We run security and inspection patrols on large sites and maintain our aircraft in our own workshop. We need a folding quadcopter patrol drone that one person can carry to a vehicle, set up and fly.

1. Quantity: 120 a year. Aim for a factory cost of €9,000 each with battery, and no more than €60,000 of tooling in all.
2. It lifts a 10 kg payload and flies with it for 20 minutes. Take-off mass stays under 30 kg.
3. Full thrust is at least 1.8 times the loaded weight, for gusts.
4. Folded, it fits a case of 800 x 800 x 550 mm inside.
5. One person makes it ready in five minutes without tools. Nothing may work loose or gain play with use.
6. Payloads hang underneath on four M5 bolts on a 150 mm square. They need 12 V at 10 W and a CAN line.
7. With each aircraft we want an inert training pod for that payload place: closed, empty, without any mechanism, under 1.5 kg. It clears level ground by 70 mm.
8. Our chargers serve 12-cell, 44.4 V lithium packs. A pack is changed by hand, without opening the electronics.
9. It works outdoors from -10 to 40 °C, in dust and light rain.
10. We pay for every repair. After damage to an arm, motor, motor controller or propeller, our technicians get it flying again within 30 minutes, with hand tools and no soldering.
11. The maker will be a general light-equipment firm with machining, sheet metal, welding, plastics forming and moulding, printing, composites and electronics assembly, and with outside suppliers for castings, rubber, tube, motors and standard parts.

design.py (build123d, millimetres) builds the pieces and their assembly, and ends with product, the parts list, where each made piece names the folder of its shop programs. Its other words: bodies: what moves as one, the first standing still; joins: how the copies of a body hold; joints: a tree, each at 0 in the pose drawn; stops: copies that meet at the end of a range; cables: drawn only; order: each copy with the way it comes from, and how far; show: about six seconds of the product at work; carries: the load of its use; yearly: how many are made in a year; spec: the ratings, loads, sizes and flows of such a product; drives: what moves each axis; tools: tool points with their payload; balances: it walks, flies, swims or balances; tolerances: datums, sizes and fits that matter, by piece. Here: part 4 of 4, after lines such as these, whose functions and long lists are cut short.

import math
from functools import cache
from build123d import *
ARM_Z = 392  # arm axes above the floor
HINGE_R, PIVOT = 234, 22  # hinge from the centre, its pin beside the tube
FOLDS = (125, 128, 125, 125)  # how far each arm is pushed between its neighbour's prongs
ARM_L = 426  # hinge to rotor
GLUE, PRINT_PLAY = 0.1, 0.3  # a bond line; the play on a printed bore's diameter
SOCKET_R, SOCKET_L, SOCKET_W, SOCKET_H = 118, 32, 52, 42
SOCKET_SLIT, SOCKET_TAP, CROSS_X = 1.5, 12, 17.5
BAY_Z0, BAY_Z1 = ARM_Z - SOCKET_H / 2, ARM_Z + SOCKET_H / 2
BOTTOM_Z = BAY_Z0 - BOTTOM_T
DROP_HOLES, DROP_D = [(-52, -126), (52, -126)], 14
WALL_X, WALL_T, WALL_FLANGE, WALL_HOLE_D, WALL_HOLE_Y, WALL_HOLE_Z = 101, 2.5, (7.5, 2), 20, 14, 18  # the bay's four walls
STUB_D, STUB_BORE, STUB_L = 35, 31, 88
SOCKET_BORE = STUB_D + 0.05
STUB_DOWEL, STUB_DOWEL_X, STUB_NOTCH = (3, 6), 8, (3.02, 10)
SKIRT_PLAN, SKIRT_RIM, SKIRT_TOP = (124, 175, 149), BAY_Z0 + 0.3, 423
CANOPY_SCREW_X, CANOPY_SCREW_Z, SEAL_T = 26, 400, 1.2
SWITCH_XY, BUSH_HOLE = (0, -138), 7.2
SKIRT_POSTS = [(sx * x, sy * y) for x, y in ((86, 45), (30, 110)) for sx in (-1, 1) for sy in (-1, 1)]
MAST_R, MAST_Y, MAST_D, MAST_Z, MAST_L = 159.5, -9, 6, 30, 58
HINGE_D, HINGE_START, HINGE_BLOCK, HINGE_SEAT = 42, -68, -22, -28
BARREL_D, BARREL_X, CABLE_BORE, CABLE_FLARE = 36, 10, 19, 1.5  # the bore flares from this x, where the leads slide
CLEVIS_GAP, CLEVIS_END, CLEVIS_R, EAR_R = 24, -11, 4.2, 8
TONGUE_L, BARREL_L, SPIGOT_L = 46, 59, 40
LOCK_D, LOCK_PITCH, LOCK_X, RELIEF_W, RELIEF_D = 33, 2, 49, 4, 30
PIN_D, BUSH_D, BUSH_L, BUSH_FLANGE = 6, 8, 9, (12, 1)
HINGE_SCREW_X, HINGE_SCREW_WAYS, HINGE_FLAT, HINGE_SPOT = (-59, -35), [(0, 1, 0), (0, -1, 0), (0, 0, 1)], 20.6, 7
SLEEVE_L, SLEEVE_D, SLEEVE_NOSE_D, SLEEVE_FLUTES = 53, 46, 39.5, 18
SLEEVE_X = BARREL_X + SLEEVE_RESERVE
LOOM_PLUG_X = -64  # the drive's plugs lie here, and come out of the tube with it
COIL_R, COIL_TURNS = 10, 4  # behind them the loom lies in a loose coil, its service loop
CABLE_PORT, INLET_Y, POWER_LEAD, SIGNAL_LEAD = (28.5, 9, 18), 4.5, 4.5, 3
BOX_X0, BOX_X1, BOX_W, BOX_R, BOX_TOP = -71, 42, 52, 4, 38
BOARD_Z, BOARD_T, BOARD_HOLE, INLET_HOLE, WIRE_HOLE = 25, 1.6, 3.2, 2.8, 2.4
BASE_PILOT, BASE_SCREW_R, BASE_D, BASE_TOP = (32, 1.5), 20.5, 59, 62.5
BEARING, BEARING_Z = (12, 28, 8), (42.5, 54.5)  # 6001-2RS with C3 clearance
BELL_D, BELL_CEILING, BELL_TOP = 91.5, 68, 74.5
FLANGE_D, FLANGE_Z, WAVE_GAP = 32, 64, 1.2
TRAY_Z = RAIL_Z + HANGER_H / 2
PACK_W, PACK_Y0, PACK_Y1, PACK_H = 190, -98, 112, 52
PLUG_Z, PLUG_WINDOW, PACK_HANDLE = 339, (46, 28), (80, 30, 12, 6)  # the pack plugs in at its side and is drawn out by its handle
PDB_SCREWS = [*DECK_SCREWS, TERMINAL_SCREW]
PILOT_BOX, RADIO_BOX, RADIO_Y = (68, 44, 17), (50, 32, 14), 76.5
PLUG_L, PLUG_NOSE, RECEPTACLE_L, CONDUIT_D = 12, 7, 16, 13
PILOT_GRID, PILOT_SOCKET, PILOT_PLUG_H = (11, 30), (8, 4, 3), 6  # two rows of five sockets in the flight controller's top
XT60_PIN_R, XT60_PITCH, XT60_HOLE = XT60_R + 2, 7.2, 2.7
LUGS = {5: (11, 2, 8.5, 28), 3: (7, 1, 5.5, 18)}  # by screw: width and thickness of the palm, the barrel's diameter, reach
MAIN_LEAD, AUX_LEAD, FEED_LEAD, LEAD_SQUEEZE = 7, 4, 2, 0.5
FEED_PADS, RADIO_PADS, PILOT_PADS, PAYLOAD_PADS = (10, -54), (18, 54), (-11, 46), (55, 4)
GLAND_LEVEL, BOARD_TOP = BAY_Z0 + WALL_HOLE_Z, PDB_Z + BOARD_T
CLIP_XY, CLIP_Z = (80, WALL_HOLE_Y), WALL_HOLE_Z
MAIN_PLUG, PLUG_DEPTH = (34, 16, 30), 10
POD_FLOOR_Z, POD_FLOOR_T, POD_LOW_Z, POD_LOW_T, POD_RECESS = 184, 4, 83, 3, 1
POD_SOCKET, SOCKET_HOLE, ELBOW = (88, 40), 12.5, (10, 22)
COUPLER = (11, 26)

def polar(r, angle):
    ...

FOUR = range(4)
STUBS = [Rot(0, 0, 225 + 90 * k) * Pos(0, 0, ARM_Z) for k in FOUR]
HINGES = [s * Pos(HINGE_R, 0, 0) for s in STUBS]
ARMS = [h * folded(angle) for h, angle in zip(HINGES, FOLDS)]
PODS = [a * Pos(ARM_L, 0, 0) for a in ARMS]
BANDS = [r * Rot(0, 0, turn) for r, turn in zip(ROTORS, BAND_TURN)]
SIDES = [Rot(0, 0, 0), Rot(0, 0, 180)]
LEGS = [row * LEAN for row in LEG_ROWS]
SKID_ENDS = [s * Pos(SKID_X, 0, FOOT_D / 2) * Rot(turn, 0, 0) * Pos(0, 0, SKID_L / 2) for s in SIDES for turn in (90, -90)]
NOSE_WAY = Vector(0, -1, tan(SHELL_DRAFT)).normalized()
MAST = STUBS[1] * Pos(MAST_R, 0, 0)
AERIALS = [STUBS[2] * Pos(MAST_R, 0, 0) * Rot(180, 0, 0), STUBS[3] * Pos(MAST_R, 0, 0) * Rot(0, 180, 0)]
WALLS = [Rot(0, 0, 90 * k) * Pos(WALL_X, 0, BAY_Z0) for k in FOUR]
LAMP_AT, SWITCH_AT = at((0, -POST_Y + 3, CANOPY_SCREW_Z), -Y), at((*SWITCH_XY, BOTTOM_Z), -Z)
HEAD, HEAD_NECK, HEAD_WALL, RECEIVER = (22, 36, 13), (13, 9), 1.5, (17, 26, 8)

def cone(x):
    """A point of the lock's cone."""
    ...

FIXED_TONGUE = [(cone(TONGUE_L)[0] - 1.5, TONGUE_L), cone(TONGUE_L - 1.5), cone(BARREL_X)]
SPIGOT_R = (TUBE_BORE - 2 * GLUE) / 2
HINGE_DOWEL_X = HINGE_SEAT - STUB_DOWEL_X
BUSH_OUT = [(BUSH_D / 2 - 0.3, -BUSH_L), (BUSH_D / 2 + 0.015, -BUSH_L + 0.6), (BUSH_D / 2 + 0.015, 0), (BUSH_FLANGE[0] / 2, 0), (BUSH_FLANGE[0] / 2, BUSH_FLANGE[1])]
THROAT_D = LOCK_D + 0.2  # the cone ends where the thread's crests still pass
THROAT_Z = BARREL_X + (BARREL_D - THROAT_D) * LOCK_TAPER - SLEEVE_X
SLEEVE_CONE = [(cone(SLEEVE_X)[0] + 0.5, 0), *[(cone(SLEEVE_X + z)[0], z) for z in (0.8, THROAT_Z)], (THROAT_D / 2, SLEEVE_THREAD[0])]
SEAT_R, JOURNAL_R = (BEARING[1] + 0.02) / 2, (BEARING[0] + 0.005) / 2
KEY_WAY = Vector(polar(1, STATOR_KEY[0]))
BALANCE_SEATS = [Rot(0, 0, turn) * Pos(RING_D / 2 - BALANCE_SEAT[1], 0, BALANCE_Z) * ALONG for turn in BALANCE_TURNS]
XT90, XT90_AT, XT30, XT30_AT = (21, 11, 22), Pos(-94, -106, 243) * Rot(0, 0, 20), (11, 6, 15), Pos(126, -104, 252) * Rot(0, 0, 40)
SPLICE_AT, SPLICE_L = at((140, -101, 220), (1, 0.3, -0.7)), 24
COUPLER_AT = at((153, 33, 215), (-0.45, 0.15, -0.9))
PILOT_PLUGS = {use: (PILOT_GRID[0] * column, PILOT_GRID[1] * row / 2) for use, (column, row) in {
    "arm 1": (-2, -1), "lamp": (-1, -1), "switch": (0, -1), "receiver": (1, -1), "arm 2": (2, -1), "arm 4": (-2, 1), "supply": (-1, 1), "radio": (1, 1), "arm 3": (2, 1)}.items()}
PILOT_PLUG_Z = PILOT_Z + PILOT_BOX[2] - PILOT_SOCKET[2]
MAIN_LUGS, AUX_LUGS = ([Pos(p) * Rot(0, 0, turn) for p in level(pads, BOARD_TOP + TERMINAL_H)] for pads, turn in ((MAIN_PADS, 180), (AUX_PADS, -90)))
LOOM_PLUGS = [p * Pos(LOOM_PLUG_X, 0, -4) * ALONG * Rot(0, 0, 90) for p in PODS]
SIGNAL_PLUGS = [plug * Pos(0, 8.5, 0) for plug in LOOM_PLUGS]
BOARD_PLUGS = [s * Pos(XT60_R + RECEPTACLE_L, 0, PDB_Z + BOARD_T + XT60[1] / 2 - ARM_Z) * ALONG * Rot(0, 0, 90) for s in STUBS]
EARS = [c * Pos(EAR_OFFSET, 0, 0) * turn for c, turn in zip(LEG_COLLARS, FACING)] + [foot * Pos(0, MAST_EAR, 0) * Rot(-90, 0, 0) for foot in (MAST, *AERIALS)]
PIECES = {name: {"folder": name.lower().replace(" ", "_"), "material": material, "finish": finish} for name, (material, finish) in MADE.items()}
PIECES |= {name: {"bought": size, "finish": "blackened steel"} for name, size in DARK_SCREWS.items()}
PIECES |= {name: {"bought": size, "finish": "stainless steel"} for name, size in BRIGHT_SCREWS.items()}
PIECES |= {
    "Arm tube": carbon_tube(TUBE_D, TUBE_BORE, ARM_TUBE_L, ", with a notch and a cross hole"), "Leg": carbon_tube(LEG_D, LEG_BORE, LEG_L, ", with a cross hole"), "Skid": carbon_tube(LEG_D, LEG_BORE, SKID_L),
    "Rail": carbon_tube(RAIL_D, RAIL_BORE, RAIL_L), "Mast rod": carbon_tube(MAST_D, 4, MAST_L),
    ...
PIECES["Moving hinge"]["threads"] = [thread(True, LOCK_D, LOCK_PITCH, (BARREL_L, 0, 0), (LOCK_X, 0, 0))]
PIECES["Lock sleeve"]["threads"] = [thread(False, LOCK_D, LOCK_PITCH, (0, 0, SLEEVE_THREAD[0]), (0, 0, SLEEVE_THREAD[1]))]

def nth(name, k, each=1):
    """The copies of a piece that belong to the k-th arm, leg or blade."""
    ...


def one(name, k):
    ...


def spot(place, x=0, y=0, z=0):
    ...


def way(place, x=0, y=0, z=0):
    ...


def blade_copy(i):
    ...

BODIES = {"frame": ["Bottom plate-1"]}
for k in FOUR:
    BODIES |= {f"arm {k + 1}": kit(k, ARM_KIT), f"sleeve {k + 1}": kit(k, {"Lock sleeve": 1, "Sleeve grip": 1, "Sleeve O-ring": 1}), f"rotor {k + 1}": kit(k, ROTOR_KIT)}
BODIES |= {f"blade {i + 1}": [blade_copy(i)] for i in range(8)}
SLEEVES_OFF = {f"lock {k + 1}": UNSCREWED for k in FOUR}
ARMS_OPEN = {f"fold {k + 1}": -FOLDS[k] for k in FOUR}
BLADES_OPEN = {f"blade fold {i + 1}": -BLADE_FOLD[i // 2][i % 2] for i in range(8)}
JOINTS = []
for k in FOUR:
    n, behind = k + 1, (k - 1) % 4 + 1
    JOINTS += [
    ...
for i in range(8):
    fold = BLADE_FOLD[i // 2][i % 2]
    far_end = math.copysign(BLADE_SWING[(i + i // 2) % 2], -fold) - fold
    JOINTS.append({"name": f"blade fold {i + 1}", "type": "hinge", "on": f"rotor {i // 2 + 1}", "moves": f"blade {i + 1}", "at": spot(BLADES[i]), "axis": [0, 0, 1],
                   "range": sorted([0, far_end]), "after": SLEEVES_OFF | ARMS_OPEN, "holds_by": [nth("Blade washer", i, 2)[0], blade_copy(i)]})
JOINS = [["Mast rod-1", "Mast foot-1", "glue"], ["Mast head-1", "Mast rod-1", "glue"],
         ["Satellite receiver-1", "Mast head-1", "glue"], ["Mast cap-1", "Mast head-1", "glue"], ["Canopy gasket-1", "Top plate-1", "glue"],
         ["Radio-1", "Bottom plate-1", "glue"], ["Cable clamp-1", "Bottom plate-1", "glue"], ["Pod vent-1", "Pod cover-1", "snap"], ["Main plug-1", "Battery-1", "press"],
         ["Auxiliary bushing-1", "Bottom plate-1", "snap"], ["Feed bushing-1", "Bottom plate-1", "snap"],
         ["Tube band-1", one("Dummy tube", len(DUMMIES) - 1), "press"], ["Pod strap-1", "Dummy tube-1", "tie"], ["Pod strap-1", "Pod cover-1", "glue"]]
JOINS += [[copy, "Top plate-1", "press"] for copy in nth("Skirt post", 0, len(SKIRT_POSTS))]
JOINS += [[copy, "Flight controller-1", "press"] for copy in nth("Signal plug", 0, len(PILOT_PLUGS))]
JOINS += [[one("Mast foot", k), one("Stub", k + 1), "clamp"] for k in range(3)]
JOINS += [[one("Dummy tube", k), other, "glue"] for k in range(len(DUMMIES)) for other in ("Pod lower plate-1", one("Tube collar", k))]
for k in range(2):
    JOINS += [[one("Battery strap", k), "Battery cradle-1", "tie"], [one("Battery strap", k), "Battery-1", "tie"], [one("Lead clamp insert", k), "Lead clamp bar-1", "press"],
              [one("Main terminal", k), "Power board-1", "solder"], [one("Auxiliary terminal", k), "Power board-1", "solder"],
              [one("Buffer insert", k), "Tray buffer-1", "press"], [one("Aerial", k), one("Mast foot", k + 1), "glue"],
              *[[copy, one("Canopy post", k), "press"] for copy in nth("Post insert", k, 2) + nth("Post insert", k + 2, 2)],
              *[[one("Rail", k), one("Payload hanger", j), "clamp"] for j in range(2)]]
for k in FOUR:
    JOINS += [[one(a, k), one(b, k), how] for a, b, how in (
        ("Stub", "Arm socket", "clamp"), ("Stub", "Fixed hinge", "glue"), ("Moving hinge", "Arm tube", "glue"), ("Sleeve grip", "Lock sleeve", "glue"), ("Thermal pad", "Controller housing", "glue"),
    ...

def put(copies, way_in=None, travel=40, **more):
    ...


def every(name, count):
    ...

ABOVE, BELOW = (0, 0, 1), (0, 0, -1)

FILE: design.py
def drive_steps(k):
    """Motor on its lid, controller on its clamp, then the two together. The pigtail is drawn through its seal, soldered in from above and varnished over while the housing is open."""
    mine = lambda name, each=1: nth(name, k, each)
    outer, inner = mine("Bearing outer ring", 2), mine("Bearing inner ring", 2)
    return [
        {"group": f"bell {k + 1}", "steps": [put(mine("Flux ring")), put(mine("Foot ring"), BELOW), put(mine("Magnet set"), ABOVE), put(mine("Bell"), ABOVE),
                                             *[put(copy, way(BANDS[k] * seat, z=1), 10) for copy, seat in zip(mine("Balance weight", 2), BALANCE_SEATS)]]},
        {"group": f"shaft {k + 1}", "steps": [put(mine("Rotor shaft")), put([outer[1], inner[1]], BELOW)]},
        {"group": f"lid {k + 1}", "steps": [put(mine("Controller lid")), put(mine("Phase grommet", 3), ABOVE, 15)]},
        {"group": f"controller {k + 1}", "steps": [put(mine("Controller board")), put(mine("Phase pin", 3), ABOVE, 15)]},
        {"group": f"motor {k + 1}", "steps": [
            put(mine("Motor base")), put(mine("Stator dowel"), way(PODS[k], *KEY_WAY), 10), put([outer[0], inner[0]], BELOW),
            put(mine("Stator"), ABOVE), put(mine("Wave washer"), ABOVE),
            put(f"@shaft {k + 1}", ABOVE), put(mine("Shaft washer"), BELOW), put(mine("Shaft screw, thread lock"), BELOW), put(f"@lid {k + 1}", BELOW),
            put(mine("Motor screw, thread lock", 4), BELOW), put(f"@bell {k + 1}", ABOVE), put(mine("Blade nut", 2), ABOVE), put(mine("Hub plate"), ABOVE),
            put(mine("Hub screw, thread lock", 4), ABOVE)]},
        {"group": f"drive {k + 1}", "steps": [
            put(mine("Motor clamp")), put(mine("Controller housing"), ABOVE), put(mine("Housing screw, thread lock", 4), ABOVE),
            put(mine("Thermal pad") + mine("Port seal") + mine("Breather"), ABOVE),
            put(f"@controller {k + 1}", ABOVE), put(mine("Board screw", 4), ABOVE), put(f"@motor {k + 1}", ABOVE), put(mine("Lid screw", 6), BELOW)]}]


def arm_steps(k):
    """The loom is drawn through hinge and tube, plugged to the drive's pigtail, and coiled back into the tube."""
    mine, arm, out = lambda name, each=1: nth(name, k, each), ARMS[k], way(ARMS[k], 1)
    bushes, caps, clocks = mine("Hinge bush", 2), mine("Cap screw", 2), mine("Clocking screw", 2)
    sleeve = {"group": f"sleeve {k + 1}", "steps": [put(mine("Lock sleeve")), put(mine("Sleeve O-ring"), out, 20), put(mine("Sleeve grip"), out, 60)]}
    plugs = [{"group": f"{title} {k + 1}", "steps": [put(mine(socket)), put(mine(plug), out, 12)]}
             for title, socket, plug in (("power pair", "Loom socket", "Drive plug"), ("signal pair", "Loom signal socket", "Drive signal plug"))]
    return [*drive_steps(k), sleeve, *plugs, {"group": f"arm {k + 1}", "steps": [
        put(mine("Moving hinge")), put(bushes[0], ABOVE), put(bushes[1], BELOW), put(mine("Tube dowel"), ABOVE, 15), put(mine("Arm tube"), out, 60), put(f"@sleeve {k + 1}", out, 460),
        *[put("@" + pair["group"], out, 130) for pair in plugs], put(f"@drive {k + 1}", out, 120),
        *[put(clocks[i], way(arm, 0, side), 15) for i, side in enumerate((1, -1))], put(mine("Motor clamp screw", 3), way(arm, 0, -1)),
        put(mine("End cap"), out), put(caps[0], way(arm, 0, 1)), put(caps[1], way(arm, 0, -1))]}]


def stub_steps(k):
    hinge, screws = HINGES[k], nth("Hinge screw", k, 6)
    mast = [put(one("Mast foot", k - 1), way(hinge, -1), 70), *pinch_steps(k + 3)] if k else []
    return [{"group": f"stub {k + 1}", "steps": [
        put(one("Fixed hinge", k)), put(one("Hinge dowel", k), BELOW, 10), put(one("Stub", k), way(hinge, -1), 60),
        *[put(screws[2 * i:2 * i + 2], way(hinge, *w)) for i, w in enumerate(HINGE_SCREW_WAYS)], *mast]},
        put(f"@stub {k + 1}", way(hinge, 1), 60), put(one("Stub cross screw", k), way(hinge, 0, -1), 14)]


def pinch_steps(i):
    return [put(one("Pinch nut", i), way(EARS[i], 0, 1), 12), put(one("Pinch screw", i), way(EARS[i], 0, -1), 24)]


def prong_steps(i):
    out, inward = (BELOW, ABOVE) if i % 2 else (ABOVE, BELOW)
    return [{"group": f"jaw {i + 1}", "steps": [put(one("Jaw plate", i)), put(one("Stow jaw", i), inward, 15)]},
            {"group": f"clip {i + 1}", "steps": [put(one("Stow prong", i)), put(f"@jaw {i + 1}", inward, 15), put(one("Jaw washer", i), out, 15), put(one("Jaw screw", i), out, 15)]},
            put(f"@clip {i + 1}", out), put(nth("Prong screw", i, 2), out)]


def post_steps(k):
    return [{"group": f"post {k + 1}", "steps": [put(one("Canopy post", k)), put(nth("Post insert", k, 2), BELOW), put(nth("Post insert", k + 2, 2), way(SIDES[k], *NOSE_WAY)),
                                                 *[put("Status lamp-1", (0, 1, 0)), put("Panel nut-2", (0, -1, 0))][2 * k:]]}, put(f"@post {k + 1}", ABOVE, 60)]


def skid_steps(k):
    tees, feet, plugs = nth("Skid tee", k, 2), nth("Foot", k, 2), nth("Skid plug", k, 2)
    ends = [way(end, 0, 0, 1) for end in SKID_ENDS[2 * k:2 * k + 2]]
    return [{"group": f"skid {k + 1}", "steps": [put(one("Skid", k)), *[put(part[i], ends[i], 180) for part in (tees, plugs, feet) for i in range(2)]]},
            put(f"@skid {k + 1}", way(LEGS[2 * k], 0, 0, -1), 60),
            *[put(one(name, i), (0, side, 0), 34) for i in (2 * k, 2 * k + 1) for name, side in (("Tee bolt", -1), ("Tee nut", 1))]]


ORDER = [
    put("Bottom plate-1"), put(every("Standoff", 8), ABOVE),
    *[step for k in FOUR for step in ({"group": f"socket {k + 1}", "steps": [put(one("Arm socket", k)), put(one("Socket dowel", k), BELOW, 10)]}, put(f"@socket {k + 1}", ABOVE))],
    put(every("Socket lower screw, thread lock", 16) + every("Standoff screw", 8), BELOW), *post_steps(0), *post_steps(1), put(every("Post screw", 4), BELOW),
    put(["Safety switch-1", "Cable clamp-1", *every("Board spacer", len(PDB_SCREWS))], ABOVE), put("Panel nut-1", BELOW),
    {"group": "power board", "steps": [put("Power board-1"), put(every("Arm power socket", 4) + every("Main terminal", 2) + every("Auxiliary terminal", 2), ABOVE)]},
    put("@power board", ABOVE), put(every("Deck post", 4), ABOVE), put([*every("Deck post screw", 4), "Power board screw-1"], BELOW), put("Power board nut-1", ABOVE),
    put("Deck-1", ABOVE), put(every("Deck screw", 4), ABOVE), put(every("Gel pad", 4), ABOVE), put("Flight controller-1", ABOVE), put("Radio-1", ABOVE),
    put("Battery cradle-1", BELOW), put(every("Leg mount", 4), BELOW), put(every("Leg mount screw", 8), ABOVE, 60),
    *[step for k in FOUR for step in stub_steps(k)],
    *[step for k in FOUR for step in ({"group": f"wall {k + 1}", "steps": [put(one("Bay wall", k)), put(nth("Bay grommet", k, 2), way(WALLS[k], 1), 10)]},
                                      put(f"@wall {k + 1}", ABOVE, 50))],
    # The battery and auxiliary leads are made up on the bench, and their lugs are passed in through the bay's grommets.
    put(every("Main lug", 2) + every("Auxiliary lug", 2), ABOVE, 15), put(every("Main lug washer", 2) + every("Auxiliary lug washer", 2), ABOVE),
    put(every("Main lug screw", 2) + every("Auxiliary lug screw", 2), ABOVE), put(["Auxiliary bushing-1", "Feed bushing-1"], BELOW, 15),
    {"group": "top plate", "steps": [put("Top plate-1"), put(every("Skirt post", len(SKIRT_POSTS)), BELOW, 15)]},
    put("@top plate", ABOVE), put(every("Socket upper screw, thread lock", 8) + every("Socket clamp screw", 8) + nth("Standoff screw", 1, 8), ABOVE),
    {"group": "pod", "steps": [
        put("Pod floor-1"), put(every("Pod tie", 2), BELOW), put(nth("Pod screw", 3, 2), ABOVE), put(every("Pod pillar", 4), ABOVE), put(every("Pod screw", 6)[2:], BELOW),
        put("Pod socket-1", BELOW), put("Pod socket nut-1", ABOVE), put(every("Dummy tube", 6), BELOW), put(every("Tube collar", 6), BELOW, 110),
        put("Tube band-1", BELOW), put("Pod lower plate-1", BELOW), put(every("Pod screw", 2), BELOW),
        put(every("Cover washer", 4), ABOVE), put("Pod cover-1", ABOVE, 60), put("Pod vent-1", ABOVE), put("Pod strap-1", in_place="tied")]},
    {"group": "buffer", "steps": [put("Tray buffer-1"), put(every("Buffer insert", 2), ABOVE)]},
    {"group": "tray", "steps": [
        put("Tray-1"), put("@buffer", BELOW), put(every("Buffer screw", 2), ABOVE), put(every("Payload hanger", 2), BELOW), put(every("Rail", 2), (1, 0, 0), 300),
        put(every("Hanger screw", 4), ABOVE), put(nth("Leg collar", 0, 2), (1, 0, 0)), put(nth("Leg collar", 1, 2), (-1, 0, 0)), put("@pod", BELOW),
        put(every("Payload bolt", 4), ABOVE)]},
    put("@tray", BELOW, 120),
    *[step for k in FOUR for step in (put(one("Leg", k), way(LEGS[k], 0, 0, -1), 100), put(one("Leg clamp nut", k), (0, 1, 0), 12),
                                      put(one("Leg clamp screw", k), (0, -1, 0), 28), *pinch_steps(k))],
    *skid_steps(0), *skid_steps(1),
    *[step for k in FOUR for step in (*arm_steps(k), put(f"@arm {k + 1}", way(HINGES[k], 0.5, 0.866), 60), put(one("Hinge pin", k), ABOVE, 60), put(one("Hinge nut", k), BELOW),
                                      put(one("Cable grip", k), way(HINGES[k], -1), 12), put(one("Arm power plug", k), way(HINGES[k], 1), 12))],
    *[step for i in range(8) for step in prong_steps(i)],
    {"group": "lead clamp bar", "steps": [put("Lead clamp bar-1"), put(every("Lead clamp insert", 2), BELOW, 10)]},
    put("Lead clamp-1", (-1, 0, 0), 25), put("@lead clamp bar", (-1, 0, 0), 25), put(every("Lead clamp screw", 2), ABOVE), put(every("Signal plug", len(PILOT_PLUGS)), ABOVE, 15),
    put("Canopy gasket-1", ABOVE), put("Skirt-1", ABOVE, 80), *[put(every(name, len(SKIRT_POSTS)), ABOVE, 15) for name in ("Skirt washer", "Skirt screw")], put("Canopy-1", ABOVE, 80),
    *[put(nth(name, k, 2), way(SIDES[k], *NOSE_WAY), 15) for k in range(2) for name in ("Canopy washer", "Canopy screw")],
    {"group": "mast", "steps": [put("Mast head-1"), put("Satellite receiver-1", ABOVE), put("Mast cap-1", ABOVE), put("Mast rod-1", BELOW)]}, put("@mast", ABOVE),
    put(every("Aerial", 2), BELOW, 20),
    put("Battery-1", (0, 1, 0), 260), put(every("Battery strap", 2), in_place="tied"), put("Main plug-1", (-1, 0, 0)),
    put(["Auxiliary plug-1", "Payload plug-1", "Lead splice-1"], (0, -1, 0), 60), put("Umbilical sleeve-1", (1, 0, 0)),
    put(every("Blade bush", 8) + every("Blade wave spring", 8), ABOVE), put(every("Blade washer", 16)[0::2], ABOVE), put([blade_copy(i) for i in range(8)], ABOVE),
    put(every("Blade washer", 16)[1::2], ABOVE), put(every("Hub bridge", 4), ABOVE), put(every("Blade bolt", 8), ABOVE),
]

FRAME = Location()
RED, BLACK_LEAD, YELLOW, GREY = "red rubber", "black rubber", "#e8b820 rubber", "grey rubber"


def stops(body, place, *rows):
    """Points of a cable, each x, y, z and its direction, given in a place's own frame."""
    return [[body, spot(place, *row[:3]), way(place, *Vector(row[3:]).normalized())] for row in rows]


def backward(run):
    return [[body, point, [-v for v in heading]] for body, point, heading in run[::-1]]


def cable(d, finish, *runs):
    return {"d": d, "finish": finish, "through": [stop for run in runs for stop in run]}


CONDUIT_END, COIL_RAMP, LOOP_Z = BARREL_L + SPIGOT_L + 10, 44, PILOT_PLUG_Z + PILOT_PLUG_H + 12


def along_arm(k, y, z):
    """Through stub and hinge into the tube; y and z are the lead's place in the conduit."""
    return [*stops("frame", STUBS[k], (SOCKET_R - 4, y, z, 1, 0, 0)), *stops("frame", HINGES[k], (HINGE_SEAT, y, z, 1, 0, 0), (CLEVIS_END, y, z, 1, 0, 0)),
            *stops(f"arm {k + 1}", ARMS[k], (BARREL_X, y, z, 1, 0, 0), (CONDUIT_END, y, z, 1, 0, 0))]


def service_coil(k, start):
    """A lead's loose turns between the conduit's end and its plug, from the angle start; a point for each quarter turn."""
    x0, x1, quarters = CONDUIT_END, ARM_L + LOOM_PLUG_X - RECEPTACLE_L, 4 * COIL_TURNS
    step, rows = (x1 - x0 - 2 * COIL_RAMP) / (quarters - 2), []
    for i in range(1, quarters):
        angle = start + 90 * i
        rows.append((x0 + COIL_RAMP + (i - 1) * step, *polar(COIL_R, angle), step, *polar(COIL_R * math.pi / 2, angle + 90)))
    return stops(f"arm {k + 1}", ARMS[k], *rows)


def pilot_lead(use, x=0):
    """Straight up out of a plug of the flight controller."""
    return stops("frame", Pos(*PILOT_PLUGS[use], PILOT_PLUG_Z), (x, 0, PILOT_PLUG_H, 0, 0, 1))


def arm_cables(k):
    """The loom from the bay to the plugs in the tube, and the drive's pigtail from there to its board."""
    arm, port, pole = f"arm {k + 1}", CABLE_PORT[0], XT60_PITCH / 2
    aside = (STUBS[k].inverse() * Pos(PILOT_PLUGS[arm])).position.Y
    pilot = pilot_lead(arm) + stops("frame", STUBS[k], (40, aside, LOOP_Z - ARM_Z, 1, 0, 0), (72, aside / 2, 16, 1, 0, -0.8))
    leads = [(POWER_LEAD, finish, stops("frame", BOARD_PLUGS[k], (side * pole, 0, PLUG_L, 0, 0, 1)), (side * 2.3, -1), -90 + side * 60, LOOM_PLUGS[k], side * pole, side * INLET_Y)
             for side, finish in ((1, RED), (-1, BLACK_LEAD))] + [(SIGNAL_LEAD, GREY, pilot, (0, 2.5), 90, SIGNAL_PLUGS[k], 0, 0)]
    return [cable(CONDUIT_D, BLACK_LEAD, along_arm(k, 0, 0)),
            *[cable(d, finish, start, along_arm(k, *inside), service_coil(k, angle), stops(arm, plug, (x, 0, -RECEPTACLE_L, 0, 0, 1))) for d, finish, start, inside, angle, plug, x, _ in leads],
            *[cable(d, finish, stops(arm, plug, (x, 0, PLUG_L, 0, 0, 1)), stops(arm, PODS[k], (port - 14, y, -7, 1, 0, 0), (port, y, 7, 0, 0, 1), (port, y, BOARD_Z, 0, 0, 1)))
              for d, finish, *_, plug, x, y in leads]]


def lug_lead(place, d):
    """Out of a ring lug's barrel."""
    _, t, barrel, reach = LUGS[d]
    return stops("frame", place, (reach - 2, 0, barrel / 2 - t / 2, 1, 0, 0))


def main_lead(place, finish):
    """From its lug through the bay's wall, the lead clamp and the skirt's port, and round the plate's edge to the pack's side."""
    y, end = place.position.Y, PLUG_DEPTH - PACK_W / 2 - MAIN_PLUG[2]
    pole = math.copysign(7, y)
    return cable(MAIN_LEAD, finish, lug_lead(place, 5), stops("frame", FRAME, (-WALL_X, y, GLAND_LEVEL, -1, 0, 0), (end, y, GLAND_LEVEL, -1, 0, 0),
                                                              (end - 26, (y + pole) / 2, (PLUG_Z + GLAND_LEVEL) / 2, 0, (pole - y) / 60, -1), (end, pole, PLUG_Z, 1, 0, 0)))


def front_gland(x, dz=0, way=-1):
    return x, -WALL_X, GLAND_LEVEL + dz, 0, way, 0


def drop_lead(d, start, hole, side, end):
    """From the power board through the bay's front wall, and down through its strain-relief bushing to a hanging plug."""
    (hx, hy), hand, aside = hole, math.copysign(1, hole[0]), side * (d + 1) / 2
    return cable(d, BLACK_LEAD, start, stops("frame", FRAME, front_gland(hand * WALL_HOLE_Y + aside, -1), (hand * 33, -119 + hand * aside, GLAND_LEVEL + 1, hand, -0.3, 0),
                                             (hx + aside, hy, BAY_Z0 + 3, 0, 0, -1), (hx + aside, hy, BOTTOM_Z - 6, 0, 0, -1), (*end[:2], end[2] + 20, 0, 0, -1), (*end, 0, 0, -1)))

def front_lead(use, x, gland):
    """From the flight controller in an arch under the lid's dome, and out through the bay's front wall."""
    px, py = PILOT_PLUGS[use]
    return pilot_lead(use, x) + stops("frame", FRAME, (px + x, py - 12, LOOP_Z, 0, -1, 0), ((px + x + gland[0]) / 2, -62, BAY_Z1 - 3, (gland[0] - px - x) / 50, -1, -0.9), gland)


def foot_lead(foot, inward, start):
    """Out of a mast foot and along its arm socket."""
    return stops("frame", foot, (0, MAST_Y, start, 0, 0, -1), (0, MAST_Y - 7.5, MAST_Z - 7.5, 0, -1, 0), (inward * 9, -28, 16, inward, 0, -0.4), (inward * 22, -28, 13, inward, 0, 0))


POD_INLET = (POD_SOCKET[0] + ELBOW[1], POD_SOCKET[1], POD_FLOOR_Z - ELBOW[0])
KNOT, RADIO_TOP = (127, -104, 225), BAY_Z0 + RADIO_BOX[2]
JACKET_X = CLIP_XY[0] - 5  # the umbilical's jacket ends at its clamp, and its four cores go on to the power board
# Rail 44.4 V: battery (12S 28 Ah, 200 A fuse) - main plug, the isolator - two 6 AWG leads, clamped - lugs on M5 terminals - power board, which measures volts and current;
#   70 A in loaded hover, 144 A lasting, 230 A for seconds.
#   Each motor: 80 A fuse - XT60 - two 12 AWG leads through stub, hinge and tube - XT60 - controller board - three bullet plugs - stator's terminal posts.
#   Each controller measures its current on a shunt, holds it to 60 A, and trips at 90 A. The auxiliary plug carries the same rail (20 A fuse).
#   The motors have no brake, encoder or fan: the controllers read the winding voltages.
# Rails 12 V, 1 A, two, each with its own fuse and converter: one for the radio; one for the payload plug and the pod's umbilical (with CAN).
# Rails 5 V, 1 A, two, each with its own fuse and converter: the flight controller's two supply inputs; it feeds the satellite receiver.
# Signals: flight controller - grey lead (CAN, throttle pulses, enable) - each controller board; - radio - two coaxial leads - aerials;
#   - satellite receiver; - safety switch; - status lamp. Each grey lead's ground reaches its controller's through 10 ohms, and carries no motor current.
# Stop: on the safety switch, or the transmitter's stop switch, the flight controller drops the enable line, and each controller's break input shuts its bridge.
# Through each hinge the leads lie in a corrugated conduit, which the cable grip holds; it slides 40 mm in the moving half.
# The coil in each tube takes that up, and gives 120 mm more with the arm folded, so that the drive's plugs come right out of the tube.
# The plugs on the power board and the radio, and the cores within the grey leads are left undrawn
CABLES = [
    *[c for k in FOUR for c in arm_cables(k)],
    *[main_lead(place, finish) for place, finish in zip(MAIN_LUGS, (RED, BLACK_LEAD))],
    *[drop_lead(AUX_LEAD, lug_lead(place, 3), DROP_HOLES[0], side, spot(XT90_AT, side * 5, 0, XT90[2])) for place, side in zip(AUX_LUGS, (-1, 1))],
    *[drop_lead(FEED_LEAD, stops("frame", Pos(*FEED_PADS, BOARD_TOP), (side * 1.25, 0, 0, 0, 0, 1), (side * 1.25, -14, 13, 0, -1, 0)), DROP_HOLES[1], side, spot(XT30_AT, side * 2.5, 0, XT30[2]))
      for side in (-1, 1)],
    cable(1.6, YELLOW, stops("frame", XT30_AT, (1.5, 0, 0, 0, 0, -1)),
          stops("frame", FRAME, (KNOT[0] + 2, KNOT[1], KNOT[2] + 6, 0.3, 0, -1)), stops("frame", SPLICE_AT, (0, 0, 0, 0, 0, 1), (0, 0, SPLICE_L, 0, 0, 1)),
          stops("frame", FRAME, (186, -73, 180, 0.4, 1, -0.4), (178, -40, 178, -0.8, 1, 0), (POD_INLET[0] - 6, POD_INLET[1] - 6, POD_INLET[2], 0, 1, 0))),
    cable(2, BLACK_LEAD, stops("frame", XT30_AT, (-1.5, 0, 0, 0, 0, -1)),
          stops("frame", FRAME, (KNOT[0] - 2, *KNOT[1:], 0, 0, -1), (112, -70, 178, -0.3, 1, -0.3), (POD_INLET[0] - 11, POD_INLET[1] - 6, POD_INLET[2], 0, 1, 0))),
    *[cable(1.4, GREY, stops("frame", FRAME, (PAYLOAD_PADS[0], PAYLOAD_PADS[1] + 2.5 * i, BOARD_TOP + 4, 1, 0, 0), (JACKET_X, WALL_HOLE_Y + 1.6 * i, GLAND_LEVEL, 1, 0, 0)))
      for i in (-1.5, -0.5, 0.5, 1.5)],
    cable(8, BLACK_LEAD, stops("frame", FRAME, (JACKET_X, WALL_HOLE_Y, GLAND_LEVEL, 1, 0, 0), (SKIRT_PLAN[0] - 6, WALL_HOLE_Y, GLAND_LEVEL, 1, 0, 0), (151, 18, 354, 0, 0, -1),
                               (159, 29, 246, 0, 0, -1)),
          stops("frame", COUPLER_AT, (0, 0, 0, 0, 0, 1), (0, 0, COUPLER[1], 0, 0, 1)), stops("frame", FRAME, (*POD_INLET, -1, 0, 0))),
    cable(3.5, GREY, pilot_lead("supply"), stops("frame", FRAME, (PILOT_PADS[0], (PILOT_PADS[1] + PILOT_GRID[1] / 2) / 2, LOOP_Z + 3, 0, 1, 0), (*PILOT_PADS, LOOP_Z - 12, 0, 0, -1),
                                                 (*PILOT_PADS, BOARD_TOP, 0, 0, -1))),
    cable(2.5, RED, stops("frame", FRAME, (*RADIO_PADS, BOARD_TOP, 0, 0, 1), (RADIO_PADS[0], RADIO_Y - 14, GLAND_LEVEL + 4, 0, 1, 0), (RADIO_PADS[0], RADIO_Y - 6, RADIO_TOP, 0, 0, -1))),
    cable(3, GREY, pilot_lead("radio"), stops("frame", FRAME, (PILOT_PLUGS["radio"][0], 28, LOOP_Z, 0, 1, 0), (4, RADIO_Y - 6, RADIO_TOP, 0, 0, -1))),
    *[cable(2, BLACK_LEAD, foot_lead(foot, -side, MAST_Z),
            stops("frame", FRAME, (side * 40, 112, GLAND_LEVEL, -side, 0, 0), (side * WALL_HOLE_Y, WALL_X, GLAND_LEVEL + 2, 0, -1, 0), (side * WALL_HOLE_Y, RADIO_Y + 6, RADIO_TOP, 0, 0, -1)))
      for foot, side in zip(AERIALS, (1, -1))],
    *[cable(1.4, finish, front_lead("lamp", x, front_gland(WALL_HOLE_Y - 3 + x, 4)), stops("frame", LAMP_AT, (x, 0, -19, 0, 0, 1))) for x, finish in ((-1.5, RED), (1.5, BLACK_LEAD))],
    *[cable(1.4, GREY, front_lead("switch", x, front_gland(WALL_HOLE_Y + x, 2)),
            stops("frame", FRAME, (4 + x, SWITCH_XY[1] + 8, CANOPY_SCREW_Z - 5, -0.4, -1, 0), (x, SWITCH_XY[1], BOTTOM_Z + 19, 0, 0, -1))) for x in (-1.5, 1.5)],
    cable(2.2, BLACK_LEAD, stops("frame", MAST, (0, MAST_Y, MAST_Z + MAST_L + HEAD_WALL, 0, 0, -1)), foot_lead(MAST, -1, MAST_Z),
          stops("frame", FRAME, (40, -111, GLAND_LEVEL + 10, -1, 0, -0.2)), backward(front_lead("receiver", 0, front_gland(WALL_HOLE_Y + 3, 4)))),
]


def gauged(ends, point):
    """A cone of the lock, by its diameter at half its length; point gives that place on its axis."""
    middle = sum(ends) / 2
    return {"at": point(middle), "d": round(2 * cone(middle)[0], 3), "size": [-0.02, 0.02], "ra": 0.8}


HINGE_FACE = [TONGUE_L / 2, 0, CABLE_BORE / 2 + 2]  # the flat on which the halves meet
product = {
    "name": "Folding quadcopter patrol drone",
    "yearly": 120,
    "pieces": PIECES,
    "bodies": BODIES,
    "joins": JOINS,
    "joints": JOINTS,
    "stops": [{"joint": f"fold {k + 1}", "at": -FOLDS[k], "between": [one("Moving hinge", k), one("Fixed hinge", k)]} for k in FOUR]
    + [{"joint": f"fold {k + 1}", "at": 0, "between": [one("Arm tube", k), nth("Stow jaw", (k + 1) % 4, 2)[0]]} for k in FOUR],
    # Direct drive at 0.083 N m an ampere: 36 A lasting, 60 A peak
    "drives": [{"joint": f"rotor {k + 1}", "by": [one("Stator", k), one("Magnet set", k)], "rated": 3, "peak": 5, "speed": 4000 * 6} for k in FOUR],
    "tools": [{"on": "Tray-1", "at": [0, 0, TRAY_Z], "payload_kg": 10}],
    "balances": True,
    "cables": CABLES,
    "carries": [{"on": every("Payload hanger", 2), "newtons": 100}],
    "tolerances": {
        "Motor base": {"datums": [[BASE_D / 2 - 1, 0, BOX_TOP], [SEAT_R, 0, BEARING_Z[0] + 4]],
                       "features": [{"at": [SEAT_R, 0, z + 4], "size": "JS6", "position": 0.02, "ra": 0.8} for z in BEARING_Z]},
        "Rotor shaft": {"datums": [[FLANGE_D / 2 - 1, 0, BELL_CEILING], [JOURNAL_R, 0, BEARING_Z[1]]],
                        "features": [{"at": [JOURNAL_R, 0, BEARING_Z[1]], "size": "js5", "ra": 0.4}]},
        "Hinge bush": {"datums": [[BUSH_FLANGE[0] / 2 - 1, 0, 0], [BUSH_OUT[1][0], 0, -BUSH_L / 2]], "features": [{"at": [BUSH_OUT[1][0], 0, -BUSH_L / 2], "size": "js6"}]},
        # The lock's three cones are held on their diameters, the two flats from the axis, and pin hole and bush seat from the flats, so that the halves meet face to face.
        "Fixed hinge": {"datums": [HINGE_FACE, [HINGE_SEAT - 4, -STUB_D / 2 - GLUE, 0]],
                        "features": [gauged((BARREL_X, FIXED_TONGUE[1][1]), lambda x: [x, 0, 0]), {"at": HINGE_FACE, "place": 0.02},
                                     {"at": [PIN_D / 2, PIVOT, HINGE_D / 2 - 2], "size": "H7", "position": 0.05},
                                     {"at": [HINGE_DOWEL_X, STUB_DOWEL[0] / 2, 2 - HINGE_D / 2], "size": "H7", "position": 0.05}]},
        "Moving hinge": {"datums": [HINGE_FACE, [BARREL_L + SPIGOT_L / 2, SPIGOT_R, 0]],
                         "features": [gauged((BARREL_X, LOCK_X - RELIEF_W), lambda x: [x, 0, 0]), {"at": HINGE_FACE, "place": 0.02},
                                      {"at": [BUSH_D / 2, PIVOT, 0], "size": "H7", "position": 0.05}]},
        "Lock sleeve": {"datums": [[SLEEVE_NOSE_D / 2 - 0.7, 0, 0], [THROAT_D / 2, 0, THROAT_Z + 3]],
                        "features": [gauged((SLEEVE_X + SLEEVE_CONE[1][1], SLEEVE_X + THROAT_Z), lambda x: [0, 0, x - SLEEVE_X])]},
        "Arm socket": {"datums": [[CROSS_X, 0, -SOCKET_H / 2], [CROSS_X, 0, SOCKET_BORE / 2]],
                       "features": [{"at": [STUB_DOWEL_X, STUB_DOWEL[0] / 2, 2 - SOCKET_H / 2], "size": "H7", "position": 0.05}]}},
    "order": ORDER,
    "show": [{"move": SLEEVES_OFF, "seconds": 1}, {"move": ARMS_OPEN, "seconds": 1.5}, {"move": dict.fromkeys(SLEEVES_OFF, 0), "seconds": 1},
             {"move": BLADES_OPEN, "seconds": 1}, {"move": {f"rotor {k + 1}": 1440 * (-1) ** k for k in FOUR}, "seconds": 2.5, "steady": True}],
    "spec": {"grams": 17000, "volts": 44.4, "watts": 3100, "run_hours": 0.33},
}
